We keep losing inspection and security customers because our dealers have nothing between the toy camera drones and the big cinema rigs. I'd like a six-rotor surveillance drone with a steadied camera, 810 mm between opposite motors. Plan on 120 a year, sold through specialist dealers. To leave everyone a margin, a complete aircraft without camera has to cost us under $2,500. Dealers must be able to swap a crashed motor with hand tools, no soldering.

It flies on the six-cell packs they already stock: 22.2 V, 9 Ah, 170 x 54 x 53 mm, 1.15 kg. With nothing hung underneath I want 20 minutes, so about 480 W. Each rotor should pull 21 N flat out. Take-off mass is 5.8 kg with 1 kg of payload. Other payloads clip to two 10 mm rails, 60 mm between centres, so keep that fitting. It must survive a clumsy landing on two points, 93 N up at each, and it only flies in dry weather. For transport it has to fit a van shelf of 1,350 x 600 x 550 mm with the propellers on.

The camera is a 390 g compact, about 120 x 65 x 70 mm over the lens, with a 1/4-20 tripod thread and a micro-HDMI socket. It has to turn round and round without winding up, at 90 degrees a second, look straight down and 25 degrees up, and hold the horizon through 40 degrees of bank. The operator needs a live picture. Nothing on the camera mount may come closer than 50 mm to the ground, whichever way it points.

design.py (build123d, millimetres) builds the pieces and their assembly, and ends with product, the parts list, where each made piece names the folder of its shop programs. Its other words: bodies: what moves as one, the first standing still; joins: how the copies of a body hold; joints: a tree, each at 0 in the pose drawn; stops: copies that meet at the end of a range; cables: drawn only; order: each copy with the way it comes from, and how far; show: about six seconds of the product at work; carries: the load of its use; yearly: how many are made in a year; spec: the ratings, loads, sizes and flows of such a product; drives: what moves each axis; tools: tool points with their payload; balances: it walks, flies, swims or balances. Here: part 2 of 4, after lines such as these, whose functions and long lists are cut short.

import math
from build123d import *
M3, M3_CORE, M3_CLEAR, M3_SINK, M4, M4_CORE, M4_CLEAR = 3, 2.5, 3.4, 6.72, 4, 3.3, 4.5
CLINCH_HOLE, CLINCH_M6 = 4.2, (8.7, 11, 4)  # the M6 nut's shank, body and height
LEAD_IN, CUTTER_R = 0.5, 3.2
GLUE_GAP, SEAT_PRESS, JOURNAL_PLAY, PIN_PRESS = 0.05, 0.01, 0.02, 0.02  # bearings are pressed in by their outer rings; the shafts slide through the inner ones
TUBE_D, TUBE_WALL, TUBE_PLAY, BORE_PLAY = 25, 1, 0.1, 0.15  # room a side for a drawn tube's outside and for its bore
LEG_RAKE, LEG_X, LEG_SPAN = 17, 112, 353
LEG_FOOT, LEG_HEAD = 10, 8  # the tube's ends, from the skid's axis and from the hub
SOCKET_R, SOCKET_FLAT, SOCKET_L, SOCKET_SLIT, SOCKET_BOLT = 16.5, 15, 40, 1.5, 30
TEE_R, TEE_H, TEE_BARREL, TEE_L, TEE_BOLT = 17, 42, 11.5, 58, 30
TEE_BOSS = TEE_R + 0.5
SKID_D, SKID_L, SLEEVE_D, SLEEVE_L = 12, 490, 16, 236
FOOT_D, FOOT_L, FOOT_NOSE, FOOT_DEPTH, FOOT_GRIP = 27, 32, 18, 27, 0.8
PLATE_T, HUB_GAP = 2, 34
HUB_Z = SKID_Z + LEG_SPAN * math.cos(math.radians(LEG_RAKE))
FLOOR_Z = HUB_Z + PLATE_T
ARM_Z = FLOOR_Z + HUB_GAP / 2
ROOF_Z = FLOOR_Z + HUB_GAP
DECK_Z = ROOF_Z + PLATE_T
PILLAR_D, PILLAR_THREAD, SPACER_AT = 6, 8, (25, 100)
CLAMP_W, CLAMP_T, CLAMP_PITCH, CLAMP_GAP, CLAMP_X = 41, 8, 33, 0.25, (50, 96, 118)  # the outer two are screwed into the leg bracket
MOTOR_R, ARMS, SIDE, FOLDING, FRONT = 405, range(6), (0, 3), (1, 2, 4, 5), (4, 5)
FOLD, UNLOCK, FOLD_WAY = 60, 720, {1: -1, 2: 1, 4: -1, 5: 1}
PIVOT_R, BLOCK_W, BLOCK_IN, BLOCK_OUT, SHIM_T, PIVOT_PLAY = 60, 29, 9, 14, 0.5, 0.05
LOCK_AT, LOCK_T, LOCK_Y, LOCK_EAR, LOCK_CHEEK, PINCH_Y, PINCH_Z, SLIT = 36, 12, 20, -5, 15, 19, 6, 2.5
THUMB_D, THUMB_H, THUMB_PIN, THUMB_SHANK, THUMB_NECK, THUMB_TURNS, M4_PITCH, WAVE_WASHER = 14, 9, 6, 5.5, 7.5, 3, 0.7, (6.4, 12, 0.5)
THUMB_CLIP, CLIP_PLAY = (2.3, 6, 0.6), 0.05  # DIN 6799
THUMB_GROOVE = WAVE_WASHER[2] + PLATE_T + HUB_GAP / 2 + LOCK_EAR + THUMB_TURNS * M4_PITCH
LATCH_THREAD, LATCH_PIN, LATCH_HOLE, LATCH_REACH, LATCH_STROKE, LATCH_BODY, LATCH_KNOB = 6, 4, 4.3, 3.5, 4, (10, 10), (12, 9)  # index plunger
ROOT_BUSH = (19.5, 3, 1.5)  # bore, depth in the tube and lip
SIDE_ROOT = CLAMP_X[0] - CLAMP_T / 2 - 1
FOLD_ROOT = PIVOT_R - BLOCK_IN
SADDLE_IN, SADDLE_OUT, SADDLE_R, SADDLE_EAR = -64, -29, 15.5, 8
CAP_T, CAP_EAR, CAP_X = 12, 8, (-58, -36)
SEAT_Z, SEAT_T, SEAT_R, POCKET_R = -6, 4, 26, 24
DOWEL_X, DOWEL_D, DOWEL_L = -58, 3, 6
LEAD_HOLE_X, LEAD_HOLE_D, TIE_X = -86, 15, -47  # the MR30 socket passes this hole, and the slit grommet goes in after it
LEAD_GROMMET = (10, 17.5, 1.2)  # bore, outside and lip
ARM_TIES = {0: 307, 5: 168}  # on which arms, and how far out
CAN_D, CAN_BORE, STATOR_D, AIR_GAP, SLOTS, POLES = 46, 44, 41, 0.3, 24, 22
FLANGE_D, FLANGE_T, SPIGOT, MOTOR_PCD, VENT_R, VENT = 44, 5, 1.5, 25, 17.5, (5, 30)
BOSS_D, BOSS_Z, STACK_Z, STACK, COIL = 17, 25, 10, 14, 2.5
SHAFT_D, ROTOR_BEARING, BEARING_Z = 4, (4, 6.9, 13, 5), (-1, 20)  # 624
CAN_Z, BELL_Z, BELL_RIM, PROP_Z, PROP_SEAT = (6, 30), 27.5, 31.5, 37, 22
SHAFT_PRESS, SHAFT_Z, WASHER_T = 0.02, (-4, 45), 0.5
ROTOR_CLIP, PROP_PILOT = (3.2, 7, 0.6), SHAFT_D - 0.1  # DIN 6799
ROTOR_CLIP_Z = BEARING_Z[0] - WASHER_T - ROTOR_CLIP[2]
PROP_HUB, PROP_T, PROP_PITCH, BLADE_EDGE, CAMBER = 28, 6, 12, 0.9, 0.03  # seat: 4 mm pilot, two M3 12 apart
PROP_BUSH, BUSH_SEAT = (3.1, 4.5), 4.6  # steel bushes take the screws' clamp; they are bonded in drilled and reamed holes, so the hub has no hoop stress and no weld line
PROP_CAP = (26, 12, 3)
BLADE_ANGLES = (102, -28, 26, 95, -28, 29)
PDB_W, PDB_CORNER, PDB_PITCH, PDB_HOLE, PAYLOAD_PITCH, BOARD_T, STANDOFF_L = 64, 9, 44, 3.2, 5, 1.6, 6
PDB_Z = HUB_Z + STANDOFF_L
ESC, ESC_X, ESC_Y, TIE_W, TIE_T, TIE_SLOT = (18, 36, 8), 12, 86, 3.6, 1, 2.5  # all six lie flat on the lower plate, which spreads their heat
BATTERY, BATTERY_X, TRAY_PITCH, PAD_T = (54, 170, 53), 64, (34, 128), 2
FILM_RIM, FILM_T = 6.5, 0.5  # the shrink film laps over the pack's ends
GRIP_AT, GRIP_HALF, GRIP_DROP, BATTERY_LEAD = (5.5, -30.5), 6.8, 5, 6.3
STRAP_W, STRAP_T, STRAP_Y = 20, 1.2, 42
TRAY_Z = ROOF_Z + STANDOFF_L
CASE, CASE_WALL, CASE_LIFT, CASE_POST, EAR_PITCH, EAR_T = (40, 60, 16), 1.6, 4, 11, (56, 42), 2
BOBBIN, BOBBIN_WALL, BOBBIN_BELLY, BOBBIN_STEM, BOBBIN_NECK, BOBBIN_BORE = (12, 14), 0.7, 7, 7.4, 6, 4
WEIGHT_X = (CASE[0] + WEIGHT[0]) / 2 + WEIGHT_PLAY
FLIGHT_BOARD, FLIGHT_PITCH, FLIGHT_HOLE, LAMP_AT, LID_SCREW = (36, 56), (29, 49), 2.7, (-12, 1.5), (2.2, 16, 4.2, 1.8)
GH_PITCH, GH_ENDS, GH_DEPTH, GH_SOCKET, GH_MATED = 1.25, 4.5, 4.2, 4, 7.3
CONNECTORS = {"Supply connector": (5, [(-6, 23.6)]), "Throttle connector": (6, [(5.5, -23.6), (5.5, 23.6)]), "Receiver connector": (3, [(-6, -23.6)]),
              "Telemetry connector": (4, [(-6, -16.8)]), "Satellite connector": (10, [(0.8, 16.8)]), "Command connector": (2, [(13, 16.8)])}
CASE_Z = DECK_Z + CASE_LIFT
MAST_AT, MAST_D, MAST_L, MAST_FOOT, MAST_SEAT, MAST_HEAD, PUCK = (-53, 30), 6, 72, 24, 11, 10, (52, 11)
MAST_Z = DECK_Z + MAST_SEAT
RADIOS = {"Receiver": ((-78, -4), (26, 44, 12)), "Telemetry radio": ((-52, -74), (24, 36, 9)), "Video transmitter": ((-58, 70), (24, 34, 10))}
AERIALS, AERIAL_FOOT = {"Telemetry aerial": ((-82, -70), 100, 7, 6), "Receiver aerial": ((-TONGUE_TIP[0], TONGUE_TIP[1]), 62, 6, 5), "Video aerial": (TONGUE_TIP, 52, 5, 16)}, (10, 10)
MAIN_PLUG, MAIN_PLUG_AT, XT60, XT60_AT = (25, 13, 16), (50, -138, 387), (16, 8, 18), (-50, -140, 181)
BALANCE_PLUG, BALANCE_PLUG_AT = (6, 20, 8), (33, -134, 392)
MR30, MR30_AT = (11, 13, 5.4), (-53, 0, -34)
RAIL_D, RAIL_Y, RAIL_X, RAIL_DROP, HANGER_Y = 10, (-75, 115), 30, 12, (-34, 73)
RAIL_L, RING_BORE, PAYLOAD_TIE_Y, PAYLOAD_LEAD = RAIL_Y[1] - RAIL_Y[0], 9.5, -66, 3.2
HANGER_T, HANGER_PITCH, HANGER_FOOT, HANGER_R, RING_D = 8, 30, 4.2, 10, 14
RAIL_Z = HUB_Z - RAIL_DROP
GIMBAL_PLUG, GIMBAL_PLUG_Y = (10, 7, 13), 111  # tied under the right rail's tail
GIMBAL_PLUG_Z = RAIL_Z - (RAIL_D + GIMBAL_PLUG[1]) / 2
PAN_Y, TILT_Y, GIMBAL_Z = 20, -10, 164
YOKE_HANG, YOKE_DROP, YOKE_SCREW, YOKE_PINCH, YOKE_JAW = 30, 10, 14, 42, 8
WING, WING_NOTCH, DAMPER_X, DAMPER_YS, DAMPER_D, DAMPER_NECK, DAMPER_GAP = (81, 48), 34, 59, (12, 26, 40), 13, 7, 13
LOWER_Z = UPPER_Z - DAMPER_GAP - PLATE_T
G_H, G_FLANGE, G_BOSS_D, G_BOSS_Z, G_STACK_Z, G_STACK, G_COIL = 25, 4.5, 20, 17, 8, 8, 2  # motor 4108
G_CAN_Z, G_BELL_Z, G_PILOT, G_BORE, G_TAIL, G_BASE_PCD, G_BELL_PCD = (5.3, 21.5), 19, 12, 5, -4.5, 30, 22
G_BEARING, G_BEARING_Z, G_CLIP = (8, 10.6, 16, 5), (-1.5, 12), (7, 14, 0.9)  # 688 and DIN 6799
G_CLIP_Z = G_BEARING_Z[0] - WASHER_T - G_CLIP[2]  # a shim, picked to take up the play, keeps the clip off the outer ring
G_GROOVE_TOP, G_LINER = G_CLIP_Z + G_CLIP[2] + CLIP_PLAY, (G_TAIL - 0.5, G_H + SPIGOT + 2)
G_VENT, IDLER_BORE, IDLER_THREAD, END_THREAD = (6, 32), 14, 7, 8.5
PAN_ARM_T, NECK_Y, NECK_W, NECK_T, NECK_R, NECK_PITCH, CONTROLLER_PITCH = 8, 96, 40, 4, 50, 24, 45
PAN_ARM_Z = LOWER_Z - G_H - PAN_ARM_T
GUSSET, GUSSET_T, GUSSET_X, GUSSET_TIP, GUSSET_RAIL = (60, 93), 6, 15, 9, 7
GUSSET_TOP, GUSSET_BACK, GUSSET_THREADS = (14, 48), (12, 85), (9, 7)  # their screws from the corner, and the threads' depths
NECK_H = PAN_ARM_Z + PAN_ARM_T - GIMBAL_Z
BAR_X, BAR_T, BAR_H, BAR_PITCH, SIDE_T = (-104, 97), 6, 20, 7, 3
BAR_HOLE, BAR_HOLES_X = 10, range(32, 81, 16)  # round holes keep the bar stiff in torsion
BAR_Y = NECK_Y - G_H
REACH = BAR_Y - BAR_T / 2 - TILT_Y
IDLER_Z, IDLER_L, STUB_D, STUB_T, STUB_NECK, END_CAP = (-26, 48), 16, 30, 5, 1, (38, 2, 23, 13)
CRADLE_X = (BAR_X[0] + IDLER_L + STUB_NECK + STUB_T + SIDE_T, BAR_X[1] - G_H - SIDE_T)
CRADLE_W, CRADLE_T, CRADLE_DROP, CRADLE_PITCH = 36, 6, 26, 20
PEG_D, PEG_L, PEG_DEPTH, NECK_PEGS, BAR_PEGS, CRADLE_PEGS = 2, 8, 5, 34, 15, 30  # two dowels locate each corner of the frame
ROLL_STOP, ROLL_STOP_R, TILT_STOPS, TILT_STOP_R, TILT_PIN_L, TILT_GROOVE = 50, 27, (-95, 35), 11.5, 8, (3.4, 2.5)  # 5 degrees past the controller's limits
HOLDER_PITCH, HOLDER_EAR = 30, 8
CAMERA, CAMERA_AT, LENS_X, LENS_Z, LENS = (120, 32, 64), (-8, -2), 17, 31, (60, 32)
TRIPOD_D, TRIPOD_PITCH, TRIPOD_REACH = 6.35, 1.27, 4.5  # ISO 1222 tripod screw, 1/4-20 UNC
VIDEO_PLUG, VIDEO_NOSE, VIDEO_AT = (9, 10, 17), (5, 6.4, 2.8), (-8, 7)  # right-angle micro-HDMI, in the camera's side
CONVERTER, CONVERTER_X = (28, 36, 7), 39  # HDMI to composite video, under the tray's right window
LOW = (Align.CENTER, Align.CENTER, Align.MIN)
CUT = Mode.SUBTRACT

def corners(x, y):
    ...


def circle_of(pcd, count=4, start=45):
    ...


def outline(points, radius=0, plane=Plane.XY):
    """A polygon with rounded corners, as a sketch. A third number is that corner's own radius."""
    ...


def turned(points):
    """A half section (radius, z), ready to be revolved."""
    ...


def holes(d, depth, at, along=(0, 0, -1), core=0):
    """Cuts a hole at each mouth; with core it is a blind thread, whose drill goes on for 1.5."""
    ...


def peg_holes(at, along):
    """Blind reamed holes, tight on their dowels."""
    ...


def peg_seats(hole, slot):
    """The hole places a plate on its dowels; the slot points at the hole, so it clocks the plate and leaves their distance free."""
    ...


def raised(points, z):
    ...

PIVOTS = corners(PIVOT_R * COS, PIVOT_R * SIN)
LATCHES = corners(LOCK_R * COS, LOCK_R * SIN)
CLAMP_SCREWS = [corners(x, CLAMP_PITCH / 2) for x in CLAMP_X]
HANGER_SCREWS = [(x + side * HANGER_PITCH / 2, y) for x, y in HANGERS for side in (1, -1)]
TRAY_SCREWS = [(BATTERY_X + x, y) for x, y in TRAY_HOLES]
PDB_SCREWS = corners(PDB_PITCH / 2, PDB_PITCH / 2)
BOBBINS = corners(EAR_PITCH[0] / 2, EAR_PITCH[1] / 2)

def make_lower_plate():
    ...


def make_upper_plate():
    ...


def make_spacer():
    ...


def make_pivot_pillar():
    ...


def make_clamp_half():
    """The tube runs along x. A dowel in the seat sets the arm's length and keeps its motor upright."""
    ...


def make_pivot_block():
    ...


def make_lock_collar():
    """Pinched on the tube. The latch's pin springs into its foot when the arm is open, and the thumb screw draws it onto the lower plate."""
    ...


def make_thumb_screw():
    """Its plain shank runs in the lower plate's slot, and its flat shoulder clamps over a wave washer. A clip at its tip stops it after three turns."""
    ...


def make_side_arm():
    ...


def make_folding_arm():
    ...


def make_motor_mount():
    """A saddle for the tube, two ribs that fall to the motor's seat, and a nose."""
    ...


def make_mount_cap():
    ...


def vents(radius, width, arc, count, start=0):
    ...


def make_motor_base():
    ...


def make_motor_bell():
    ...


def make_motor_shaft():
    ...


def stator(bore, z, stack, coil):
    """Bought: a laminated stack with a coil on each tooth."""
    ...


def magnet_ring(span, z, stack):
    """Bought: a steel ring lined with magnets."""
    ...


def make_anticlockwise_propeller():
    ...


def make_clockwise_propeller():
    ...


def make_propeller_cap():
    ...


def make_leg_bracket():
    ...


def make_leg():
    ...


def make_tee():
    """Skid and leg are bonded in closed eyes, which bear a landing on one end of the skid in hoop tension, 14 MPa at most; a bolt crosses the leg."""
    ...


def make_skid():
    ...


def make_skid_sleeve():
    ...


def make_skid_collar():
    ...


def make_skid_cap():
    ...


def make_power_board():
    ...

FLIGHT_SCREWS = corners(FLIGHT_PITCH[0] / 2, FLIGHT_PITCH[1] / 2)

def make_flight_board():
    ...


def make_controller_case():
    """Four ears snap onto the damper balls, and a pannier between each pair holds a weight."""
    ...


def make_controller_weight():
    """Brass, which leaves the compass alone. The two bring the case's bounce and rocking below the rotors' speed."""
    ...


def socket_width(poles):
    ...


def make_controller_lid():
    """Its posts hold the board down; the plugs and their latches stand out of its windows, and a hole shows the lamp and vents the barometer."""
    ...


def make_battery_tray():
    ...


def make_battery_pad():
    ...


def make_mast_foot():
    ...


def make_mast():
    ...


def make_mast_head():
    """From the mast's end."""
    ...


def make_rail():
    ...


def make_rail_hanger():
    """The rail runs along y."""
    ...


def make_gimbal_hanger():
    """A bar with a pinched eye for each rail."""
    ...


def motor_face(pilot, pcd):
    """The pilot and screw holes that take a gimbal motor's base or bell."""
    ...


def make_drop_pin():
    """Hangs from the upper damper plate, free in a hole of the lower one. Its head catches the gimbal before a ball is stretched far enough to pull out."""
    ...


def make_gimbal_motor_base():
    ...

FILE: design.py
def make_gimbal_motor_bell():
    """In one piece with its hollow shaft."""
    r, spigot, groove, pilot, c = (G_BEARING[0] - JOURNAL_PLAY) / 2, (CAN_BORE - GLUE_GAP) / 2, G_CLIP[0] / 2, (G_PILOT - GLUE_GAP) / 2, 0.3
    with BuildPart() as bell:
        revolve(turned([(G_BORE / 2, G_TAIL), (r - c, G_TAIL), (r, G_TAIL + c), (r, G_CLIP_Z), (groove, G_CLIP_Z), (groove, G_GROOVE_TOP), (r, G_GROOVE_TOP), (r, G_BOSS_Z),
                        (r + 1, G_BOSS_Z), (r + 1, G_BELL_Z), (spigot - LEAD_IN, G_BELL_Z), (spigot, G_BELL_Z + LEAD_IN), (spigot, G_CAN_Z[1]), (CAN_D / 2, G_CAN_Z[1]), (CAN_D / 2, G_H - 1.5),
                        (CAN_D / 2 - 1.5, G_H), (pilot, G_H), (pilot, G_H + SPIGOT - c), (pilot - c, G_H + SPIGOT), (G_BORE / 2, G_H + SPIGOT)]), Axis.Z)
        extrude(vents(17, 6, 30, 6), G_H, mode=CUT)
        holes(M3, G_H - G_BELL_Z, raised(circle_of(G_BELL_PCD), G_H))
    return bell.part


HOLDER_SCREWS = [(side * HOLDER_PITCH / 2, 0) for side in (1, -1)]
GUSSET_TOP_SCREWS = [(side * GUSSET_X, NECK_Y - PAN_Y - ahead) for side in (1, -1) for ahead in GUSSET_TOP]
GUSSET_BACK_SCREWS = [(side * GUSSET_X, PAN_ARM_Z - GIMBAL_Z - below) for side in (1, -1) for below in GUSSET_BACK]
NECK_SEATS = [(side * NECK_PEGS / 2, NECK_H - PAN_ARM_T / 2) for side in (1, -1)]
ARM_SEATS = [(REACH, side * BAR_PEGS / 2) for side in (1, -1)]
CHEEK_SEATS = [(side * CRADLE_PEGS / 2, -CRADLE_DROP - CRADLE_T / 2) for side in (1, -1)]


def make_pan_arm():
    length, face = NECK_Y - PAN_Y, motor_face(G_BOSS_D - 0.1, G_BASE_PCD)
    with BuildPart() as part:
        with BuildSketch() as plan:
            Circle(CAN_D / 2)
            Rectangle(NECK_W, length, align=(Align.CENTER, Align.MIN))
            fillet(plan.vertices().filter_by(lambda v: 1 < v.Y < length - 1), 8)
            with Locations((0, 48)):
                SlotOverall(30, 16, rotation=90, mode=CUT)
        extrude(amount=PAN_ARM_T)
        extrude(face, PAN_ARM_T, mode=CUT)
        holes(M3_CLEAR, PAN_ARM_T, raised(GUSSET_TOP_SCREWS, PAN_ARM_T))
        holes(M3, PAN_ARM_T, raised(HOLDER_SCREWS, PAN_ARM_T))
        holes(M3, END_THREAD, [(side * NECK_PITCH / 2, length, PAN_ARM_T / 2) for side in (1, -1)], (0, -1, 0), core=M3_CORE)
        peg_holes([(side * NECK_PEGS / 2, length, PAN_ARM_T / 2) for side in (1, -1)], (0, -1, 0))
    return part.part


def make_neck():
    """Flat, from the roll axis: a slotted column, and shoulders that carry the roll motor and the controller."""
    face, seats, foot = motor_face(G_BOSS_D, G_BASE_PCD), peg_seats(*NECK_SEATS), CONTROLLER_PITCH / 2 + 6
    lower = outline([(NECK_R, 0), (-NECK_R, 0), (-foot, -foot), (foot, -foot)])
    windows = [outline([(side * x, y) for x, y in [(25, -14), (31, -16), (44, 1), (38, 20), (25, 14)][::side]], 2.5) for side in (1, -1)]
    with BuildPart() as neck:
        with BuildSketch() as sketch:
            Circle(NECK_R)
            Rectangle(2 * NECK_R, NECK_R, align=(Align.CENTER, Align.MAX), mode=CUT)
            add(lower)
            Rectangle(NECK_W, NECK_H + 3, align=(Align.CENTER, Align.MIN))
            fillet(sketch.vertices(), 3)
            with Locations((0, -ROLL_STOP_R)):
                Circle(6)
                Circle(M3_CLEAR / 2, mode=CUT)
            add(seats, mode=CUT)
            add(windows, mode=CUT)
            with Locations((0, 67), (0, 97)):
                SlotOverall(25, 13, rotation=90, mode=CUT)
            with Locations((0, 37)):
                RectangleRounded(20, 16, 6, mode=CUT)
            with Locations(*corners(CONTROLLER_PITCH / 2, CONTROLLER_PITCH / 2), *GUSSET_BACK_SCREWS, *[(side * NECK_PITCH / 2, NECK_H - PAN_ARM_T / 2) for side in (1, -1)]):
                Circle(M3_CLEAR / 2, mode=CUT)
        extrude(amount=NECK_T)
        extrude(face, NECK_T, mode=CUT)
    return neck.part


def make_neck_gusset():
    """From the corner between pan arm and neck: x runs forward under the arm, y down the neck."""
    (long, deep), rail = GUSSET, GUSSET_RAIL
    rim = outline([(0, 0, 0), (long, 0, 1), (long, GUSSET_TIP), (GUSSET_TIP, deep), (0, deep, 1)], 3)
    window = outline([(rail, 23), (23, rail), (43, rail), (43, 23), (rail, 82)], CUTTER_R)
    with BuildPart() as gusset:
        with BuildSketch():
            add(rim)
            add(window, mode=CUT)
        extrude(amount=GUSSET_T)
        holes(M3, GUSSET_THREADS[0], [(ahead, 0, GUSSET_T / 2) for ahead in GUSSET_TOP], (0, 1, 0), core=M3_CORE)
        holes(M3, GUSSET_THREADS[1], [(0, below, GUSSET_T / 2) for below in GUSSET_BACK], (1, 0, 0), core=M3_CORE)
    return gusset.part


def make_yoke_bar():
    """The shoulders beside its hub meet the roll stop."""
    face, shoulder = motor_face(G_PILOT - 0.1, G_BELL_PCD), ROLL_STOP_R * math.cos(math.radians(ROLL_STOP)) - PILLAR_D / 2
    with BuildPart() as bar:
        with BuildSketch() as plan:
            with Locations((sum(BAR_X) / 2, 0)):
                Rectangle(BAR_X[1] - BAR_X[0], BAR_H)
            Rectangle(2 * ROLL_STOP_R, 2 * shoulder)
            fillet(plan.vertices().filter_by(lambda v: abs(v.X) < ROLL_STOP_R + 1 and abs(v.Y) < shoulder - 1), CUTTER_R)
            fillet(plan.vertices().filter_by(lambda v: abs(v.Y) > shoulder - 0.1), 1)
            with Locations(*[(side * x, 0) for side in (1, -1) for x in BAR_HOLES_X]):
                Circle(BAR_HOLE / 2, mode=CUT)
        extrude(amount=BAR_T)
        extrude(face, BAR_T, mode=CUT)
        for end, way in zip(BAR_X, (1, -1)):
            holes(M3, END_THREAD, [(end, side * BAR_PITCH / 2, BAR_T / 2) for side in (1, -1)], (way, 0, 0), core=M3_CORE)
            peg_holes([(end, side * BAR_PEGS / 2, BAR_T / 2) for side in (1, -1)], (way, 0, 0))
    return bar.part


def make_yoke_arm():
    face, seats = motor_face(G_BOSS_D, G_BASE_PCD), peg_seats(*ARM_SEATS)
    with BuildPart() as part:
        with BuildSketch() as sketch:
            Circle(CAN_D / 2)
            RectangleRounded(REACH + BAR_T / 2 + 1, BAR_H, 2, align=(Align.MIN, Align.CENTER))
            fillet(sketch.vertices().filter_by(lambda v: 1 < v.X < CAN_D / 2), 20)
            with Locations((47, 0)):
                SlotOverall(40, 9, mode=CUT)
            with Locations((REACH, BAR_PITCH / 2), (REACH, -BAR_PITCH / 2)):
                Circle(M3_CLEAR / 2, mode=CUT)
            add(seats, mode=CUT)
        extrude(amount=SIDE_T)
        extrude(face, SIDE_T, mode=CUT)
    return part.part


def make_idler_arm():
    face, seats, end = motor_face(G_BOSS_D, G_BASE_PCD), peg_seats(*ARM_SEATS), REACH + BAR_T / 2 + 1
    rim = outline([(-26, IDLER_Z[1], 30), (28, IDLER_Z[1], 40), (end, BAR_H / 2), (end, -BAR_H / 2), (12, IDLER_Z[0], 30), (-26, IDLER_Z[0], 25)], 2)
    windows = [outline([(28, 38), (68, 8), (68, -5), (28, -15)], 4), outline([(-13, 41), (21, 41), (21, 27), (-13, 27)], 6)]
    with BuildPart() as part:
        with BuildSketch():
            add(rim)
            add(windows, mode=CUT)
            with Locations((REACH, BAR_PITCH / 2), (REACH, -BAR_PITCH / 2)):
                Circle(M3_CLEAR / 2, mode=CUT)
            add(seats, mode=CUT)
        extrude(amount=SIDE_T)
        extrude(face, SIDE_T, mode=CUT)
    return part.part


def tilt_groove():
    """The stub axle's pin runs in it, and meets its ends."""
    play = math.degrees((TILT_GROOVE[0] - DOWEL_D) / 2 / TILT_STOP_R)
    return vents(TILT_STOP_R, TILT_GROOVE[0], TILT_STOPS[1] - TILT_STOPS[0] - 2 * play, 1, -sum(TILT_STOPS) / 2)


def make_idler_housing():
    """Its mass balances the tilt motor about the roll axis."""
    groove = Pos(0, 0, IDLER_L) * tilt_groove()
    seat, pilot, c = (G_BEARING[2] - SEAT_PRESS) / 2, (G_BOSS_D - GLUE_GAP) / 2, 0.3
    with BuildPart() as housing:
        revolve(turned([(IDLER_BORE / 2, -SPIGOT), (pilot - c, -SPIGOT), (pilot, c - SPIGOT), (pilot, 0), (CAN_D / 2 - c, 0), (CAN_D / 2, c), (CAN_D / 2, IDLER_L - 7), (CAN_D / 2 - 9, IDLER_L),
                        (seat + c, IDLER_L), (seat, IDLER_L - c), (seat, IDLER_L - G_BEARING[3]), (IDLER_BORE / 2, IDLER_L - G_BEARING[3])]), Axis.Z)
        holes(M3, IDLER_THREAD, raised(circle_of(G_BASE_PCD), 0), (0, 0, 1), core=M3_CORE)
        extrude(groove, TILT_GROOVE[1], dir=(0, 0, -1), mode=CUT)
    return housing.part


def make_stub_axle():
    """It floats along the axis in the idler's bearing."""
    r, pilot, end, c = (G_BEARING[0] - JOURNAL_PLAY) / 2, (G_PILOT - GLUE_GAP) / 2, STUB_T + STUB_NECK + G_BEARING[3] + 1, 0.3
    with BuildPart() as stub:
        revolve(turned([(0, -SPIGOT), (pilot - c, -SPIGOT), (pilot, c - SPIGOT), (pilot, 0), (STUB_D / 2, 0), (STUB_D / 2, STUB_T - c), (STUB_D / 2 - c, STUB_T), (r + 1, STUB_T),
                        (r + 1, STUB_T + STUB_NECK / 2), (r, STUB_T + STUB_NECK / 2), (r, end - LEAD_IN), (r - LEAD_IN, end), (0, end)]), Axis.Z)
        holes(M3, STUB_T, raised(circle_of(G_BELL_PCD), STUB_T))
        holes(DOWEL_D - PIN_PRESS, STUB_T, [(TILT_STOP_R, 0, STUB_T)])
    return stub.part


END_CAP_WALL, END_CAP_HOLE, CAP_GROMMET = 1.5, (6, 7.5), (4, 7.6, 1)


def make_cable_cap():
    """Covers the tilt shaft's end, and turns its cables toward the yoke."""
    flange, t, cup, high = END_CAP[0] / 2, END_CAP[1], END_CAP[2] / 2, END_CAP[3]
    with BuildPart() as cap:
        revolve(turned([(cup - END_CAP_WALL, 0), (flange, 0), (flange, t), (cup, t), (cup, high - 1), (cup - 1, high), (0, high), (0, high - END_CAP_WALL),
                        (cup - END_CAP_WALL, high - END_CAP_WALL)]), Axis.Z)
        holes(M3_CLEAR, t, raised(circle_of(G_BASE_PCD), t))
        holes(END_CAP_HOLE[0], cup, [(0, 0, END_CAP_HOLE[1])], (1, 0, 0))
    return cap.part


def make_cheek():
    face, seats, foot = motor_face(G_PILOT, G_BELL_PCD), peg_seats(*CHEEK_SEATS), CRADLE_DROP + CRADLE_T + 2
    with BuildPart() as cheek:
        with BuildSketch() as sketch:
            Circle(CRADLE_W / 2)
            Rectangle(CRADLE_W, foot, align=(Align.CENTER, Align.MAX))
            fillet(sketch.vertices().group_by(Axis.Y)[0], 3)
            with Locations((0, -19.5)):
                SlotOverall(22, 8, mode=CUT)
            with Locations(*[(side * CRADLE_PITCH / 2, -CRADLE_DROP - CRADLE_T / 2) for side in (1, -1)]):
                Circle(M3_CLEAR / 2, mode=CUT)
            add(seats, mode=CUT)
        extrude(amount=SIDE_T)
        extrude(face, SIDE_T, mode=CUT)
    return cheek.part


TRIPOD_X = CAMERA_AT[0] + LENS_X


def make_camera_tray():
    with BuildPart() as tray:
        with BuildSketch():
            with Locations((sum(CRADLE_X) / 2, 0)):
                Rectangle(CRADLE_X[1] - CRADLE_X[0], CRADLE_W)
            with Locations((TRIPOD_X, 4)):  # the camera slides in it to balance
                SlotOverall(20, 6.6, rotation=90, mode=CUT)
            with Locations((-48, 0), (CONVERTER_X, 0)):
                RectangleRounded(34, CRADLE_W - 10, 5, mode=CUT)
        extrude(amount=CRADLE_T)
        for end, way in zip(CRADLE_X, (1, -1)):
            holes(M3, END_THREAD, [(end, side * CRADLE_PITCH / 2, CRADLE_T / 2) for side in (1, -1)], (way, 0, 0), core=M3_CORE)
            peg_holes([(end, side * CRADLE_PEGS / 2, CRADLE_T / 2) for side in (1, -1)], (way, 0, 0))
    return tray.part


# ---------------------------------------------------------------- bought parts

def screw(d, length, head, high, key, dome):
    r, c = d / 2, 0.12 * d
    crown = [(head / 2, 0.15 * high), (0.45 * head, 0.42 * high), (0.22 * head, high)] if dome else [(head / 2, 0.9 * high), (0.455 * head, high)]
    with BuildPart() as part:
        revolve(turned([(0, -length), (r - c, -length), (r, c - length), (r, 0), (head / 2, 0), *crown, (0, high)]), Axis.Z)
        with BuildSketch(Plane.XY.offset(high)):
            RegularPolygon(key / 2, 6, major_radius=False)
        extrude(amount=-0.55 * high, mode=CUT)
    return part.part


def button_screw(length, d=M3):
    return screw(d, length, 1.9 * d, 0.55 * d, {M3: 2, M4: 2.5}[d], True)


def cap_screw(length):
    return screw(M3, length, 5.5, 3, 2.5, False)


def countersunk_screw(length):
    r, head = M3 / 2, M3_SINK / 2
    with BuildPart() as part:
        revolve(turned([(0, -length), (r - 0.36, -length), (r, 0.36 - length), (r, r - head), (head, 0), (0, 0)]), Axis.Z)
        with BuildSketch():
            RegularPolygon(1, 6, major_radius=False)
        extrude(amount=-1.1, mode=CUT)
    return part.part


def tapping_screw(d, length, head, high):
    with BuildPart() as part:
        revolve(turned([(0, -length), (0.1 * d, -length), (d / 2, 0.8 * d - length), (d / 2, 0), (head / 2, 0), (head / 2, 0.6 * high), (head / 3, high), (0, high)]), Axis.Z)
        with BuildSketch(Plane.XY.offset(high)):
            Rectangle(0.5 * head, 0.12 * head)
            Rectangle(0.12 * head, 0.5 * head)
        extrude(amount=-0.6 * high, mode=CUT)
    return part.part


def ring(bore, outside, high):
    with BuildPart() as part:
        Cylinder(outside / 2, high, align=LOW)
        Cylinder(bore / 2, high, align=LOW, mode=CUT)
    return part.part


def revolved(points):
    with BuildPart() as part:
        revolve(turned(points), Axis.Z)
    return part.part


def dowel_pin(d, length):
    r, c = d / 2, 0.1 * d
    return revolved([(0, 0), (r - c, 0), (r, c), (r, length - c), (r - c, length), (0, length)])


def make_latch_body():
    """An index plunger's threaded barrel, from the lower plate's underside."""
    nut, bore, room, foot = -CLINCH_M6[2], LATCH_PIN / 2 + 0.03, LATCH_PIN / 2 + 1, -CLINCH_M6[2] - LATCH_BODY[1]
    with BuildPart() as body:
        with BuildSketch(Plane.XY.offset(foot)):
            RegularPolygon(LATCH_BODY[0] / 2, 6)
        extrude(amount=LATCH_BODY[1])
        with Locations((0, 0, nut)):
            Cylinder(LATCH_THREAD / 2, 1 - nut, align=LOW)
        holes(2 * bore, 1 - foot, [(0, 0, 1)])
        holes(2 * room, LATCH_STROKE + 1, [(0, 0, nut - 2)])
    return body.part


def make_latch_pin():
    """The plunger's hardened pin, with its stop collar and knob."""
    r, tip, collar, foot, knob = LATCH_PIN / 2, PLATE_T + LATCH_REACH, -CLINCH_M6[2] - 2, -CLINCH_M6[2] - LATCH_BODY[1], LATCH_KNOB[0] / 2
    end = foot - LATCH_KNOB[1]
    return revolved([(0, end), (knob - 1, end), (knob, end + 1), (knob, end + 3), (4, end + 5), (4, foot), (r, foot), (r, collar - 1), (r + 0.9, collar - 1), (r + 0.9, collar), (r, collar),
                     (r, tip - LEAD_IN), (r - LEAD_IN, tip), (0, tip)])


def make_root_bush():
    """Pushed into an arm's root, it keeps the phase leads off the tube's edge."""
    bore, seat, deep, lip = ROOT_BUSH[0] / 2, TUBE_D / 2 - TUBE_WALL + 0.1, ROOT_BUSH[1], ROOT_BUSH[2]
    return revolved([(bore, 1 - lip, 0.8), (bore + 1, -lip, 0.8), (TUBE_D / 2, -lip, 0.5), (TUBE_D / 2, 0), (seat, 0), (seat, deep - LEAD_IN), (seat - LEAD_IN, deep), (bore, deep)])


def make_aerial(name):
    """It hangs from a foot with an M3 thread, out of which its coaxial lead comes."""
    _, length, rod, end = AERIALS[name]
    foot, high = AERIAL_FOOT[0] / 2, AERIAL_FOOT[1]
    with BuildPart() as aerial:
        revolve(turned([(0, 0), (foot, 0), (foot, -high), (rod / 2, -high - 4), (rod / 2, 12 - length), (end / 2, 9 - length), (end / 2, -length, 2), (0, -length)]), Axis.Z)
        holes(M3, 6, [(0, 0, 0)])
    return aerial.part


def make_connector(name):
    """A JST GH socket with its plug latched in."""
    width = socket_width(CONNECTORS[name][0])
    with BuildPart() as pair:
        Box(width, GH_DEPTH, GH_SOCKET, align=LOW)
        Box(width - 2, GH_DEPTH - 1.4, GH_MATED, align=LOW)
        with Locations((0, 0.8, 0)):
            Box(2.4, GH_DEPTH - 1.6, GH_MATED - 0.3, align=LOW)
    return pair.part


def make_video_plug():
    """From the camera's side; its lead leaves upward."""
    with BuildPart() as part:
        with Locations((VIDEO_PLUG[0] / 2, 0, -4)):
            Box(*VIDEO_PLUG, align=LOW)
        fillet(part.edges(), 1)
        Box(VIDEO_NOSE[0], VIDEO_NOSE[1] + PIN_PRESS, VIDEO_NOSE[2], align=(Align.MAX, Align.CENTER, Align.CENTER))
    return part.part


def lock_nut():
    with BuildPart() as nut:
        with BuildSketch():
            RegularPolygon(2.75, 6, major_radius=False)
        extrude(amount=2.4)
        with Locations((0, 0, 2.4)):
            Cone(2.6, 2.2, 1.6, align=LOW)
        holes(M3, 4, [(0, 0, 4)])
    return nut.part


def outer_ring(bearing):
    """With its two shields."""
    inside, lip, r, w, c = bearing[1] / 2 + 0.05, bearing[2] / 2 - 1.2, bearing[2] / 2, bearing[3], 0.2
    return revolved([(inside, 0.3), (lip, 0.3), (lip, 0), (r - c, 0), (r, c), (r, w - c), (r - c, w), (lip, w), (lip, w - 0.3), (inside, w - 0.3)])


def inner_ring(bearing):
    bore, r, w, c = bearing[0] / 2, bearing[1] / 2, bearing[3], 0.2
    return revolved([(bore + c, 0), (r, 0), (r, w), (bore + c, w), (bore, w - c), (bore, c)])


def e_clip(groove, outside, thick):
    with BuildPart() as clip:
        with BuildSketch():
            Circle(outside / 2)
            Circle(groove / 2, mode=CUT)
            Rectangle(outside, 0.85 * groove, align=(Align.MIN, Align.CENTER), mode=CUT)
        extrude(amount=thick)
    return clip.part


def block(size, radius):
    with BuildPart() as part:
        Box(*size, align=LOW)
        fillet(part.edges(), radius)
    return part.part


def plug(size, nose=0, mouth=0):
    """A keyed plug along z: one side of its section is pointed. nose stands out of its lower face, mouth goes into its upper one."""
    w, t, high = size
    section = [(-w / 2, -t / 2), (w / 2 - t / 3, -t / 2), (w / 2, -t / 6), (w / 2, t / 6), (w / 2 - t / 3, t / 2), (-w / 2, t / 2)]
    inner = [(x * (1 - 2 / w), y * (1 - 2 / t)) for x, y in section]
    with BuildPart() as part:
        extrude(outline(section, 0.6), high, dir=(0, 0, 1))
        if nose:
            extrude(outline([(x + math.copysign(PIN_PRESS, x), y) for x, y in inner]), nose, dir=(0, 0, -1))
        if mouth:
            extrude(outline(inner, plane=Plane.XY.offset(high)), mouth, dir=(0, 0, -1), mode=CUT)
    return part.part


def band(points, radius, thick, width, head=None):
    """A strap or tie that lies round these corners in the xz plane."""
    inside = outline(points, radius)
    with BuildPart() as part:
        with BuildSketch(Plane.XZ):
            add(inside)
            offset(amount=thick)
            add(inside, mode=CUT)
        extrude(amount=width / 2, both=True)
        if head:
            with Locations((0, 0, head - thick / 2 - 3.5)):
                Box(5, width + 1, 3.5, align=LOW)
    return part.part


def saddle_grommet(d, wall, hole, bore, outside, lip):
    """As it sits in the lower wall of a tube along x."""
    with BuildPart() as seat:
        Cylinder(d / 2, 2 * outside, rotation=(0, 90, 0))
        Cylinder(d / 2 - wall, 2 * outside, rotation=(0, 90, 0), mode=CUT)
        holes(hole, d, [(0, 0, 0)])
    with BuildPart() as grommet:
        Cylinder(d / 2 + lip, 2 * outside, rotation=(0, 90, 0))
        Cylinder(d / 2 - wall - lip, 2 * outside, rotation=(0, 90, 0), mode=CUT)
        with Locations((0, 0, -d)):
            Cylinder(outside / 2, d, align=LOW, mode=Mode.INTERSECT)
        add(seat.part, mode=CUT)
        holes(bore, d, [(0, 0, 0)])
    return grommet.part


def make_lead_grommet():
    return saddle_grommet(TUBE_D, TUBE_WALL, LEAD_HOLE_D, *LEAD_GROMMET)


def make_cap_grommet():
    return saddle_grommet(END_CAP[2], END_CAP_WALL, END_CAP_HOLE[0], *CAP_GROMMET)


def make_lead_sleeve():
    """Pushed flat into one vent of the motor's base, it leads the phases through base and mount."""
    outside, inside = vents(VENT_R, VENT[0], VENT[1], 1, 180), vents(VENT_R, VENT[0] - 1, VENT[1], 1, 180)
    with BuildPart() as sleeve:
        extrude(outside, FLANGE_T + 1, both=True)
        extrude(inside, FLANGE_T + 1, both=True, mode=CUT)
    return sleeve.part


def make_battery():
    """Six pouch cells in shrink film."""
    with BuildPart() as pack:
        Box(*BATTERY, align=LOW)
        fillet(pack.edges().filter_by(Axis.Y).group_by(Axis.Z)[-1], 13)
        fillet(pack.faces().filter_by(Axis.Y).edges().filter_by(lambda e: e.center().Z > 1), 5)
        with BuildSketch(Plane.XZ.offset(BATTERY[1] / 2), Plane.XZ.offset(-BATTERY[1] / 2)):
            with Locations((0, BATTERY[2] / 2)):
                RectangleRounded(BATTERY[0] - 2 * FILM_RIM, BATTERY[2] - 2 * FILM_RIM, FILM_RIM)
        extrude(amount=FILM_T, both=True, mode=CUT)
    return pack.part


def make_satellite_antenna():
    r, high = PUCK[0] / 2, PUCK[1]
    with BuildPart() as puck:
        revolve(turned([(0, 0), (r - 4, 0), (r, 3), (r, high - 4), (r - 5, high - 1), (0, high)]), Axis.Z)
        fillet(puck.edges().filter_by(GeomType.CIRCLE), 2)
        with Locations((0, 12, high - 2)):  # the safety switch's lit button
            Cylinder(3.5, 2, align=LOW)
    return puck.part


def make_bobbin():
    """A thin hollow ball between two stems, whose beads snap through plate and ear; from its middle."""
    r, gap, belly, stem, neck, bore = BOBBIN[0] / 2, BOBBIN[1] / 2, BOBBIN_BELLY / 2, BOBBIN_STEM / 2, BOBBIN_NECK / 2, BOBBIN_BORE / 2
    hollow = (stem - 0.3, belly - BOBBIN_WALL)
    half = [(stem, belly), (stem, gap), (neck, gap), (neck, gap + EAR_T), (stem, gap + EAR_T), (neck - 0.3, gap + EAR_T + 1.5), (bore, gap + EAR_T + 1.5), (bore, hollow[1]), hollow]
    with BuildPart() as bobbin:
        with BuildSketch(Plane.XZ):
            with BuildLine():
                ThreePointArc((stem, -belly), (r, 0), (stem, belly))
                ThreePointArc((hollow[0], -hollow[1]), (r - BOBBIN_WALL, 0), hollow)
                for side in (1, -1):
                    Polyline(*[(x, side * z) for x, z in half])
            make_face()
        revolve(axis=Axis.Z)
    return bobbin.part

def make_damper_ball():
    neck, lip, gap = DAMPER_NECK / 2, DAMPER_NECK / 2 + 1.2, DAMPER_GAP / 2
    with BuildPart() as ball:
        with BuildSketch(Plane.XZ):
            with BuildLine():
                ThreePointArc((lip, -gap), (DAMPER_D / 2, 0), (lip, gap))
                half = [(lip, gap), (neck, gap), (neck, gap + PLATE_T), (lip, gap + PLATE_T), (neck, gap + PLATE_T + 1.5), (1.5, gap + PLATE_T + 1.5)]
                Polyline(*half, *[(r, -z) for r, z in half[::-1]])
            make_face()
        revolve(axis=Axis.Z)
    return ball.part


CONTROLLER_FOOT, CONTROLLER_T = 9, 9


def make_gimbal_controller():
    spots = corners(CONTROLLER_PITCH / 2, CONTROLLER_PITCH / 2)
    with BuildPart() as unit:
        with BuildSketch(Plane.XY.offset(CONTROLLER_FOOT)):
            RectangleRounded(CONTROLLER_PITCH + 7, CONTROLLER_PITCH + 7, 3.5)
        extrude(amount=CONTROLLER_T)
        with Locations(*spots):
            Cylinder(3, CONTROLLER_FOOT, align=LOW)
        holes(M3, 8, raised(spots, 0), (0, 0, 1))
    return unit.part


def make_camera():
    """Body, grip, top dials, shutter button, shoe, screen, zoom lens and tripod socket."""
    w, deep, high = CAMERA
    r, long = LENS[0] / 2, LENS[1]
    lens = revolved([(0, 0), (r - 1, 0), (r - 1, 2), (r, 3), (r, 14), (r - 0.8, 14.5), (r - 0.8, 16), (r, 16.5), (r, long - 1.5), (r - 1.5, long), (r - 4, long), (r - 4, long - 2), (20, long - 2),
                     (20, long - 0.5), (18, long - 0.5), (11, long - 4), (6, long - 3), (0, long - 2.6)])
    with BuildPart() as camera:
        with BuildSketch() as plan:
            RectangleRounded(w, deep, 5)
            with Locations((-w / 2 + 14, -6)):
                RectangleRounded(28, deep + 10, 9)
        extrude(amount=high - 3)
        chamfer(camera.edges().group_by(Axis.Z)[-1], 1.5)
        with Locations((-48, 5, high - 3), (-26, 5, high - 3)):
            Cylinder(8.5, 4, align=LOW)
        with Locations((-46, -17, high - 3)):
            Cylinder(5, 3, align=LOW)
        with Locations((LENS_X, 2, high - 3)):
            Box(20, 20, 3, align=LOW)
        with Locations((14, deep / 2, 7)):
            Box(76, 5, 46, align=LOW)
        with Locations(Plane.XZ.offset(deep / 2)), Locations((LENS_X, LENS_Z)):
            add(lens)
        holes(5, 1, [(48, -deep / 2, 52), (-20, -deep / 2, 52)], (0, 1, 0))
        holes(TRIPOD_D, 7, [(LENS_X, 0, 0)], (0, 0, 1))
        with Locations((w / 2, *VIDEO_AT)):
            Box(*VIDEO_NOSE, align=(Align.MAX, Align.CENTER, Align.CENTER), mode=CUT)
    return camera.part


def make_camera_screw():
    r, tip = TRIPOD_D / 2, -CRADLE_T - TRIPOD_REACH
    return revolved([(0, tip), (r - 0.5, tip), (r, tip + 0.5), (r, 0), (8, 0), (8.5, 0.5), (8.5, 4), (8, 4.5), (0, 4.5)])


# ---------------------------------------------------------------- places

FLIP = Rot(180, 0, 0)
TO_X, TO_Y = Rot(0, 90, 0), Rot(-90, 0, 0)
arm_at = [Pos(0, 0, ARM_Z) * Rot(0, 0, 60 * k) for k in ARMS]
mount_at = [place * Pos(MOTOR_R, 0, 0) for place in arm_at]
motor_at = [place * Pos(0, 0, SEAT_Z) for place in mount_at]
rotor_at = [Pos(place.position) * Rot(0, 0, angle) for place, angle in zip(motor_at, BLADE_ANGLES)]
cap_at = [[place * Pos(x, 0, 0) for x in CAP_X] for place in mount_at]
lead_plug_at = [place * Pos(MR30_AT) * Location(Plane.YZ) for place in mount_at]
pivot_at = [arm_at[k] * Pos(PIVOT_R, 0, 0) for k in FOLDING]
lock_at = [place * Pos(LOCK_AT, 0, 0) * Rot(0, 0, 90 - 90 * FOLD_WAY[k]) for place, k in zip(pivot_at, FOLDING)]
thumb_at = [place * Pos(0, LOCK_Y, HUB_Z - WAVE_WASHER[2] - ARM_Z) * FLIP for place in lock_at]
latch_at = [Pos(x, y, HUB_Z) for x, y in LATCHES]
clamp_at = [arm_at[k] * Pos(x, 0, 0) for k in SIDE for x in CLAMP_X]
ESC_SPOTS = {-1: (-ESC_X, FLOOR_Z), 0: (0, HUB_Z - ESC[2]), 1: (ESC_X, FLOOR_Z)}  # at each end of the hub: two on the lower plate and one under it, so that no soldered lead holds the upper plate
end_at = [Rot(0, 0, angle) * Pos(0, -ESC_Y, 0) for angle in (0, 180)]
gimbal_plug_at = Pos(RAIL_X, GIMBAL_PLUG_Y, GIMBAL_PLUG_Z) * TO_Y
bracket_at = [Rot(0, 0, angle) * Pos(LEG_X, 0, HUB_Z) * Rot(0, -LEG_RAKE, 0) for angle in (0, 180)]
tee_at = [place * Pos(0, 0, -LEG_SPAN) for place in bracket_at]
skid_end_at = [place * Rot(0, 0, angle) * TO_Y for place in tee_at for angle in (0, 180)]
PILLARS = PIVOTS + corners(*SPACER_AT)

ROLL_AXIS, TILT_AXIS = (0, BAR_Y, GIMBAL_Z), (0, TILT_Y, GIMBAL_Z)
gimbal_motor_at = [Location(Plane((0, PAN_Y, LOWER_Z - G_H), (0, 1, 0), (0, 0, 1))), Location(Plane((0, NECK_Y, GIMBAL_Z), (0, 0, 1), (0, -1, 0))),
                   Location(Plane((BAR_X[1], TILT_Y, GIMBAL_Z), (0, 1, 0), (-1, 0, 0)))]
idler_at = Location(Plane((BAR_X[0], TILT_Y, GIMBAL_Z), (0, 1, 0), (1, 0, 0)))
stub_at = Location(Plane((CRADLE_X[0] - SIDE_T, TILT_Y, GIMBAL_Z), (0, 1, 0), (-1, 0, 0)))
neck_at = Pos(0, NECK_Y + NECK_T, GIMBAL_Z) * Location(Plane.XZ)
gusset_at = [Location(Plane((side * GUSSET_X - GUSSET_T / 2, NECK_Y, PAN_ARM_Z), (0, -1, 0), (1, 0, 0))) for side in (1, -1)]
cable_cap_at = Location(Plane((BAR_X[1] + SIDE_T, TILT_Y, GIMBAL_Z), (0, 1, 0), (1, 0, 0)))
camera_at = Pos(*CAMERA_AT, GIMBAL_Z - CRADLE_DROP)
converter_at = Pos(CONVERTER_X, TILT_Y, GIMBAL_Z - CRADLE_DROP - CRADLE_T - CONVERTER[2])
holder_at = gimbal_motor_at[0] * Pos(0, 0, -PAN_ARM_T)
yoke_hanger_at = [Pos(0, PAN_Y + side * YOKE_HANG, RAIL_Z) for side in (-1, 1)]
SENSOR, SENSOR_X = (20, 22, 4), -16


def base_screws(place, grip):
    return [place * Pos(x, y, -grip) * FLIP for x, y in circle_of(G_BASE_PCD)]


def bell_screws(place, grip):
    return [place * Pos(x, y, G_H + grip) for x, y in circle_of(G_BELL_PCD)]


def end_screws(ends, spots):
    """Screws that come from outside, through the side plates, into both ends of a bar along x."""
    return [Pos(end + way * SIDE_T, y, z) * Rot(0, 90 * way, 0) for end, way in zip(ends, (-1, 1)) for y, z in spots]


def end_pegs(ends, spots):
    """Dowels that stand out of both ends of a bar along x."""
    return [Pos(end - way * PEG_DEPTH, y, z) * Rot(0, 90 * way, 0) for end, way in zip(ends, (-1, 1)) for y, z in spots]


if __name__ == "__main__":
    button = {length: button_screw(length) for length in (6, 8, 10, 12, 16, 35)}
    socket = {length: cap_screw(length) for length in (12, 16, 40, 45)}
    nut, tray_screw, lid_screw = lock_nut(), countersunk_screw(8), tapping_screw(*LID_SCREW)
    lead_grommet, lead_sleeve, root_bush, prop_bush = make_lead_grommet(), make_lead_sleeve(), make_root_bush(), ring(*PROP_BUSH, PROP_T)
    latch_body, latch_pin, wave_washer, thumb_clip, drop_pin = make_latch_body(), make_latch_pin(), ring(*WAVE_WASHER), e_clip(*THUMB_CLIP), make_drop_pin()
    connector = {name: [Pos(x, y, CASE_Z + CASE_POST + BOARD_T) * make_connector(name) for x, y in spots] for name, (_, spots) in CONNECTORS.items()}
    aerial = {name: Pos(*AERIALS[name][0], HUB_Z) * make_aerial(name) for name in AERIALS}
    gimbal_shim, liner = ring(G_BEARING[0] + 0.1, 10, WASHER_T), ring(G_BORE - 0.6, G_BORE - GLUE_GAP, G_LINER[1] - G_LINER[0])
    clamp_half, spacer, pivot_pillar, pivot_block, lock_collar, thumb_screw = make_clamp_half(), make_spacer(), make_pivot_pillar(), make_pivot_block(), make_lock_collar(), make_thumb_screw()
    side_arm, folding_arm, mount, mount_cap = make_side_arm(), make_folding_arm(), make_motor_mount(), make_mount_cap()
    motor_base, motor_bell, motor_shaft, prop_cap = make_motor_base(), make_motor_bell(), make_motor_shaft(), make_propeller_cap()
    anticlockwise, clockwise = make_anticlockwise_propeller(), make_clockwise_propeller()
    bracket, leg, tee, skid, sleeve, skid_collar, skid_cap = make_leg_bracket(), make_leg(), make_tee(), make_skid(), make_skid_sleeve(), make_skid_collar(), make_skid_cap()
    rail, rail_hanger, gimbal_hanger, damper, bobbin = make_rail(), make_rail_hanger(), make_gimbal_hanger(), make_damper_ball(), make_bobbin()
    gimbal_base, gimbal_bell, cheek, gusset, weight = make_gimbal_motor_base(), make_gimbal_motor_bell(), make_cheek(), make_neck_gusset(), make_controller_weight()
    rotor_stator, rotor_ring = stator(BOSS_D, STACK_Z, STACK, COIL), magnet_ring(CAN_Z, STACK_Z, STACK)
    gimbal_stator, gimbal_ring = stator(G_BOSS_D, G_STACK_Z, G_STACK, G_COIL), magnet_ring(G_CAN_Z, G_STACK_Z, G_STACK)
    rotor_inner, rotor_outer = inner_ring(ROTOR_BEARING), outer_ring(ROTOR_BEARING)
    gimbal_inner, gimbal_outer = inner_ring(G_BEARING), outer_ring(G_BEARING)
    gimbal_bearings = [place * Pos(0, 0, z) for place in gimbal_motor_at for z in G_BEARING_Z] + [idler_at * Pos(0, 0, IDLER_L - G_BEARING[3])]
    rotor_clip, gimbal_clip, washer, shim = e_clip(*ROTOR_CLIP), e_clip(*G_CLIP), ring(SHAFT_D + 0.1, 6.5, WASHER_T), ring(PILLAR_D + 0.1, 11, SHIM_T)
    clinch_nut, latch_nut = [revolved([(d / 2, -0.9), (shank / 2, -0.9), (shank / 2, 0), (body / 2, 0), (body / 2, high), (d / 2, high)]) for d, shank, body, high in ((M3, CLINCH_HOLE, 6.3, 1.5), (LATCH_THREAD, *CLINCH_M6))]
    standoff = ring(M3, CLINCH_HOLE, STANDOFF_L)
    dowel, peg = dowel_pin(DOWEL_D, DOWEL_L), dowel_pin(PEG_D, PEG_L)
    grommet = revolved([(r, side * z) for side in (1, -1) for r, z in [(RING_BORE / 2, 5.5), (7.9, 5.5), (7.9, HANGER_T / 2), (RING_D / 2, HANGER_T / 2)][::side]])
    esc = block(ESC, 1.5)
    esc_side = [(ESC[0] / 2, -PLATE_T - ESC[2]), (ESC_X + ESC[0] / 2, -PLATE_T), (ESC_X + ESC[0] / 2, ESC[2])]
    esc_tie = band(esc_side + [(-x, z) for x, z in esc_side[::-1]], 0, TIE_T, TIE_W, -PLATE_T - ESC[2])
    lead_plug, lead_socket, plug_under = plug((MR30[1], MR30[2], MR30[0]), nose=4), plug((MR30[1], MR30[2], MR30[0]), mouth=4), MR30_AT[2] - MR30[2] / 2
    tie_half = [(MR30[1] / 2 + 0.3, plug_under, 0.5), (CLAMP_W / 2, -SADDLE_EAR - 0.3, 0.5), (CLAMP_W / 2, 0, 0.5)]
    tie_top = TUBE_D / 2 / math.sqrt(1 - (TUBE_D / CLAMP_W) ** 2)
    lead_tie = band(tie_half + [(0, tie_top, TUBE_D / 2)] + [(-x, z, r) for x, z, r in tie_half[::-1]], 0, TIE_T, TIE_W)
    arm_tie = band(corners(TUBE_D / 2, TUBE_D / 2), TUBE_D / 2 - 0.01, TIE_T, TIE_W, -TUBE_D / 2)
    grip_under = -GRIP_DROP - BATTERY_LEAD / 2 - 0.1
    grip_tie = band([(GRIP_HALF, grip_under, 2), (GRIP_HALF, PLATE_T), (-GRIP_HALF, PLATE_T), (-GRIP_HALF, grip_under, 2)], 0, TIE_T, TIE_W)
    plug_side = [(GIMBAL_PLUG[0] / 2, -RAIL_D / 2 - GIMBAL_PLUG[1], 0.5), (GIMBAL_PLUG[0] / 2, RAIL_D / 2, RAIL_D / 2 - 0.01)]
    plug_tie = band(plug_side + [(-x, z, r) for x, z, r in plug_side[::-1]], 0, TIE_T, TIE_W)
    tie_side = [(-RAIL_D / 2, RAIL_D / 2, RAIL_D / 2 - 0.01), (2, RAIL_D / 2, 4), (RAIL_D / 2 + PAYLOAD_LEAD + 0.2, PAYLOAD_LEAD + 0.2, 1.5)]
    payload_tie = band(tie_side + [(x, -z, r) for x, z, r in tie_side[::-1]], 0, TIE_T, TIE_W)
    strap_top = PLATE_T + PAD_T + BATTERY[2]
    strap_half = [(BATTERY[0] / 2, 0), (BATTERY[0] / 2, strap_top - 7.6), (BATTERY[0] / 2 - 7.6, strap_top)]
    strap = band(strap_half + [(-x, z) for x, z in strap_half[::-1]], 0, STRAP_T, STRAP_W)

    assembly = Compound(children=[
        Pos(0, 0, HUB_Z) * make_lower_plate(),  # Lower plate-1
        Pos(0, 0, ROOF_Z) * make_upper_plate(),  # Upper plate-1
        *[Pos(x, y, FLOOR_Z) * spacer for x, y in corners(*SPACER_AT)],  # Spacer
        *[Pos(x, y, FLOOR_Z) * pivot_pillar for x, y in PIVOTS],  # Pivot pillar
        *[place * Pos(x, y, 0) * turn * button[8] for place, turn in ((Pos(0, 0, HUB_Z), FLIP), (Pos(0, 0, DECK_Z), Rot(0, 0, 0))) for x, y in PILLARS],  # Pillar screw
        *[place * turn * clamp_half for turn in (FLIP, Rot(0, 0, 0)) for place in clamp_at],  # Clamp half
        *[Pos(x, y, DECK_Z) * socket[40] for x, y in CLAMP_SCREWS[0]],  # Inner clamp screw
        *[Pos(x, y, DECK_Z) * socket[45] for x, y in CLAMP_SCREWS[2]],  # Outer clamp screw
        *[Pos(x, y, HUB_Z) * FLIP * clinch_nut for x, y in CLAMP_SCREWS[0]],  # Clinch nut
        *[arm_at[k] * side_arm for k in SIDE],  # Side arm
        *[arm_at[k] * folding_arm for k in FOLDING],  # Folding arm
        *[place * pivot_block for place in pivot_at],  # Pivot block
        *[Pos(x, y, z) * shim for z in (FLOOR_Z, ROOF_Z - SHIM_T) for x, y in PIVOTS],  # Pivot washer
        *[place * lock_collar for place in lock_at],  # Lock collar
        *[place * Pos(0, -PINCH_Y, PINCH_Z) * socket[12] for place in lock_at],  # Collar screw
        *[place * thumb_screw for place in thumb_at],  # Thumb screw
        *[place * Pos(0, 0, -WAVE_WASHER[2]) * wave_washer for place in thumb_at],  # Thumb washer
        *[place * Pos(0, 0, -THUMB_GROOVE - THUMB_CLIP[2]) * thumb_clip for place in thumb_at],  # Thumb clip
        *[place * FLIP * latch_nut for place in latch_at],  # Latch nut
        *[place * latch_body for place in latch_at],  # Latch body
        *[place * latch_pin for place in latch_at],  # Latch pin
        *[arm_at[k] * Pos(SIDE_ROOT if k in SIDE else FOLD_ROOT, 0, 0) * TO_X * root_bush for k in ARMS],  # Root bush
        *[mount_at[k] * mount for k in ARMS if k not in FRONT],  # Motor mount
        *[mount_at[k] * mount for k in FRONT],  # Front motor mount
        *[place * mount_cap for k in ARMS if k not in FRONT for place in cap_at[k]],  # Mount cap
        *[place * mount_cap for k in FRONT for place in cap_at[k]],  # Front mount cap
        *[place * Pos(0, side * CLAMP_PITCH / 2, CAP_EAR) * socket[16] for k in ARMS for place in cap_at[k] for side in (1, -1)],  # Cap screw
        *[place * Pos(DOWEL_X, 0, -SADDLE_R) * dowel for place in mount_at],  # Dowel
        *[place * Pos(0, 0, -HUB_GAP / 2) * dowel for place in clamp_at[::len(CLAMP_X)]],  # Arm dowel
        *[place * Pos(x, y, -SEAT_T) * FLIP * button[8] for place in motor_at for x, y in circle_of(MOTOR_PCD)],  # Motor screw
        *[place * motor_base for place in motor_at],  # Motor base
        *[place * rotor_stator for place in motor_at],  # Motor stator
        *[place * Pos(0, 0, z) * rotor_outer for place in motor_at for z in BEARING_Z],  # Motor bearing outer ring
        *[place * Pos(0, 0, z) * rotor_inner for place in motor_at for z in BEARING_Z],  # Motor bearing inner ring
        *[place * motor_bell for place in rotor_at],  # Motor bell
        *[place * rotor_ring for place in rotor_at],  # Motor magnet ring
        *[place * motor_shaft for place in rotor_at],  # Motor shaft
        *[place * Pos(0, 0, BEARING_Z[0] - WASHER_T) * washer for place in rotor_at],  # Motor washer
        *[place * Pos(0, 0, ROTOR_CLIP_Z) * rotor_clip for place in rotor_at],  # Motor clip
        *[place * Pos(0, 0, PROP_Z) * anticlockwise for place in rotor_at[::2]],  # Anticlockwise propeller
        *[place * Pos(0, 0, PROP_Z) * clockwise for place in rotor_at[1::2]],  # Clockwise propeller
        *[place * Pos(0, side * PROP_PITCH / 2, PROP_Z) * prop_bush for place in rotor_at for side in (1, -1)],  # Propeller bush
        *[place * Pos(0, 0, PROP_Z + PROP_T) * prop_cap for place in rotor_at],  # Propeller cap
        *[place * Pos(0, side * PROP_PITCH / 2, PROP_Z + PROP_T + PROP_CAP[2]) * socket[16] for place in rotor_at for side in (1, -1)],  # Propeller screw
        *[place * lead_sleeve for place in motor_at],  # Lead sleeve
        *[place * Pos(LEAD_HOLE_X, 0, 0) * lead_grommet for place in mount_at],  # Lead grommet
        *[place * lead_plug for place in lead_plug_at],  # Motor plug
        *[place * Pos(0, 0, -MR30[0]) * lead_socket for place in lead_plug_at],  # Motor socket
        *[place * Pos(TIE_X, 0, 0) * Rot(0, 0, 90) * lead_tie for place in mount_at],  # Lead tie
        *[arm_at[k] * Pos(r, 0, 0) * Rot(0, 0, 90) * FLIP * arm_tie for k, r in ARM_TIES.items()],  # Arm tie
        *[place * bracket for place in bracket_at],  # Leg bracket
        *[Pos(x, y, ROOF_Z) * socket[40] for x, y in CLAMP_SCREWS[1]],  # Bracket screw
        *[place * Pos(0, 0, LEG_FOOT) * leg for place in tee_at],  # Leg
        *[place * Pos(0, SOCKET_FLAT, -SOCKET_BOLT) * TO_Y * button[35] for place in bracket_at],  # Leg bolt
        *[place * Pos(0, -SOCKET_FLAT, -SOCKET_BOLT) * TO_Y * FLIP * nut for place in bracket_at],  # Leg nut
        *[place * tee for place in tee_at],  # Tee
        *[place * Pos(TEE_BOSS, 0, TEE_BOLT) * TO_X * socket[40] for place in tee_at],  # Tee bolt
        *[place * Pos(-TEE_BOSS, 0, TEE_BOLT) * TO_X * FLIP * nut for place in tee_at],  # Tee bolt nut
        *[place * TO_Y * Pos(0, 0, -SKID_L / 2) * skid for place in tee_at],  # Skid
        *[place * TO_Y * Pos(0, 0, -SLEEVE_L / 2) * sleeve for place in tee_at],  # Skid sleeve
        *[place * Pos(0, 0, SLEEVE_L / 2) * skid_collar for place in skid_end_at],  # Skid collar
        *[place * Pos(0, 0, SKID_L / 2 - FOOT_DEPTH) * skid_cap for place in skid_end_at],  # Skid cap
        Pos(0, 0, PDB_Z) * make_power_board(),  # Power board-1
        *[Pos(x, y, HUB_Z) * standoff for x, y in PDB_SCREWS],  # Board standoff
        *[Pos(x, y, PDB_Z + BOARD_T) * button[6] for x, y in PDB_SCREWS],  # Board screw
        *[place * Pos(x, 0, z) * esc for place in end_at for x, z in ESC_SPOTS.values()],  # Speed controller
        *[place * Pos(0, 0, FLOOR_Z) * esc_tie for place in end_at],  # Controller tie
        Pos(*GRIP_AT, ROOF_Z) * grip_tie,  # Battery lead tie-1
        *[Pos(x, y, ROOF_Z) * standoff for x, y in TRAY_SCREWS],  # Tray standoff
        Pos(BATTERY_X, 0, TRAY_Z) * make_battery_tray(),  # Battery tray-1
        *[Pos(x, y, TRAY_Z + PLATE_T) * tray_screw for x, y in TRAY_SCREWS],  # Tray screw
        Pos(BATTERY_X, 0, TRAY_Z + PLATE_T) * make_battery_pad(),  # Battery pad-1
        Pos(BATTERY_X, 0, TRAY_Z + PLATE_T + PAD_T) * make_battery(),  # Battery-1
        *[Pos(BATTERY_X, side * STRAP_Y, TRAY_Z) * strap for side in (-1, 1)],  # Battery strap
        Pos(MAIN_PLUG_AT) * plug(MAIN_PLUG, nose=10),  # Battery plug-1
        Pos(MAIN_PLUG_AT) * Pos(0, 0, -MAIN_PLUG[2]) * plug(MAIN_PLUG, mouth=10),  # Power socket-1
        Pos(XT60_AT) * FLIP * plug(XT60, mouth=7),  # Payload plug-1
        Pos(BALANCE_PLUG_AT) * block(BALANCE_PLUG, 0.6),  # Balance plug-1
        *[Pos(x, y, DECK_Z + BOBBIN[1] / 2) * bobbin for x, y in BOBBINS],  # Controller damper
        Pos(0, 0, CASE_Z) * make_controller_case(),  # Controller case-1
        *[Pos(side * WEIGHT_X, 0, CASE_Z + CASE_WALL) * weight for side in (1, -1)],  # Controller weight
        Pos(0, 0, CASE_Z + CASE_POST) * make_flight_board(),  # Flight board-1
        *[pair for pair in connector["Supply connector"]],  # Supply connector
        *[pair for pair in connector["Throttle connector"]],  # Throttle connector
        *[pair for pair in connector["Receiver connector"]],  # Receiver connector
        *[pair for pair in connector["Telemetry connector"]],  # Telemetry connector
        *[pair for pair in connector["Satellite connector"]],  # Satellite connector
        *[pair for pair in connector["Command connector"]],  # Command connector
        Pos(0, 0, CASE_Z + CASE[2]) * make_controller_lid(),  # Controller lid-1
        *[Pos(x, y, CASE_Z + CASE[2] + CASE_WALL) * lid_screw for x, y in FLIGHT_SCREWS],  # Lid screw
        Pos(*MAST_AT, DECK_Z) * make_mast_foot(),  # Mast foot-1
        Pos(*MAST_AT, ROOF_Z) * FLIP * button_screw(10, M4),  # Mast screw-1
        Pos(*MAST_AT, MAST_Z) * make_mast(),  # Mast-1
        Pos(*MAST_AT, MAST_Z + MAST_L) * make_mast_head(),  # Mast head-1
        Pos(*MAST_AT, MAST_Z + MAST_L + 2) * make_satellite_antenna(),  # Satellite antenna-1
        Pos(*RADIOS["Receiver"][0], DECK_Z) * block(RADIOS["Receiver"][1], 1.5),  # Receiver-1
        Pos(*RADIOS["Telemetry radio"][0], DECK_Z) * block(RADIOS["Telemetry radio"][1], 1.5),  # Telemetry radio-1
        Pos(*RADIOS["Video transmitter"][0], DECK_Z) * block(RADIOS["Video transmitter"][1], 1.5),  # Video transmitter-1
        aerial["Telemetry aerial"],  # Telemetry aerial-1
        aerial["Receiver aerial"],  # Receiver aerial-1
        aerial["Video aerial"],  # Video aerial-1
        *[Pos(*at, FLOOR_Z) * button[6] for at, *_ in AERIALS.values()],  # Aerial screw
        *[Pos(x, y, FLOOR_Z) * FLIP * standoff for x, y in HANGER_SCREWS],  # Hanger standoff
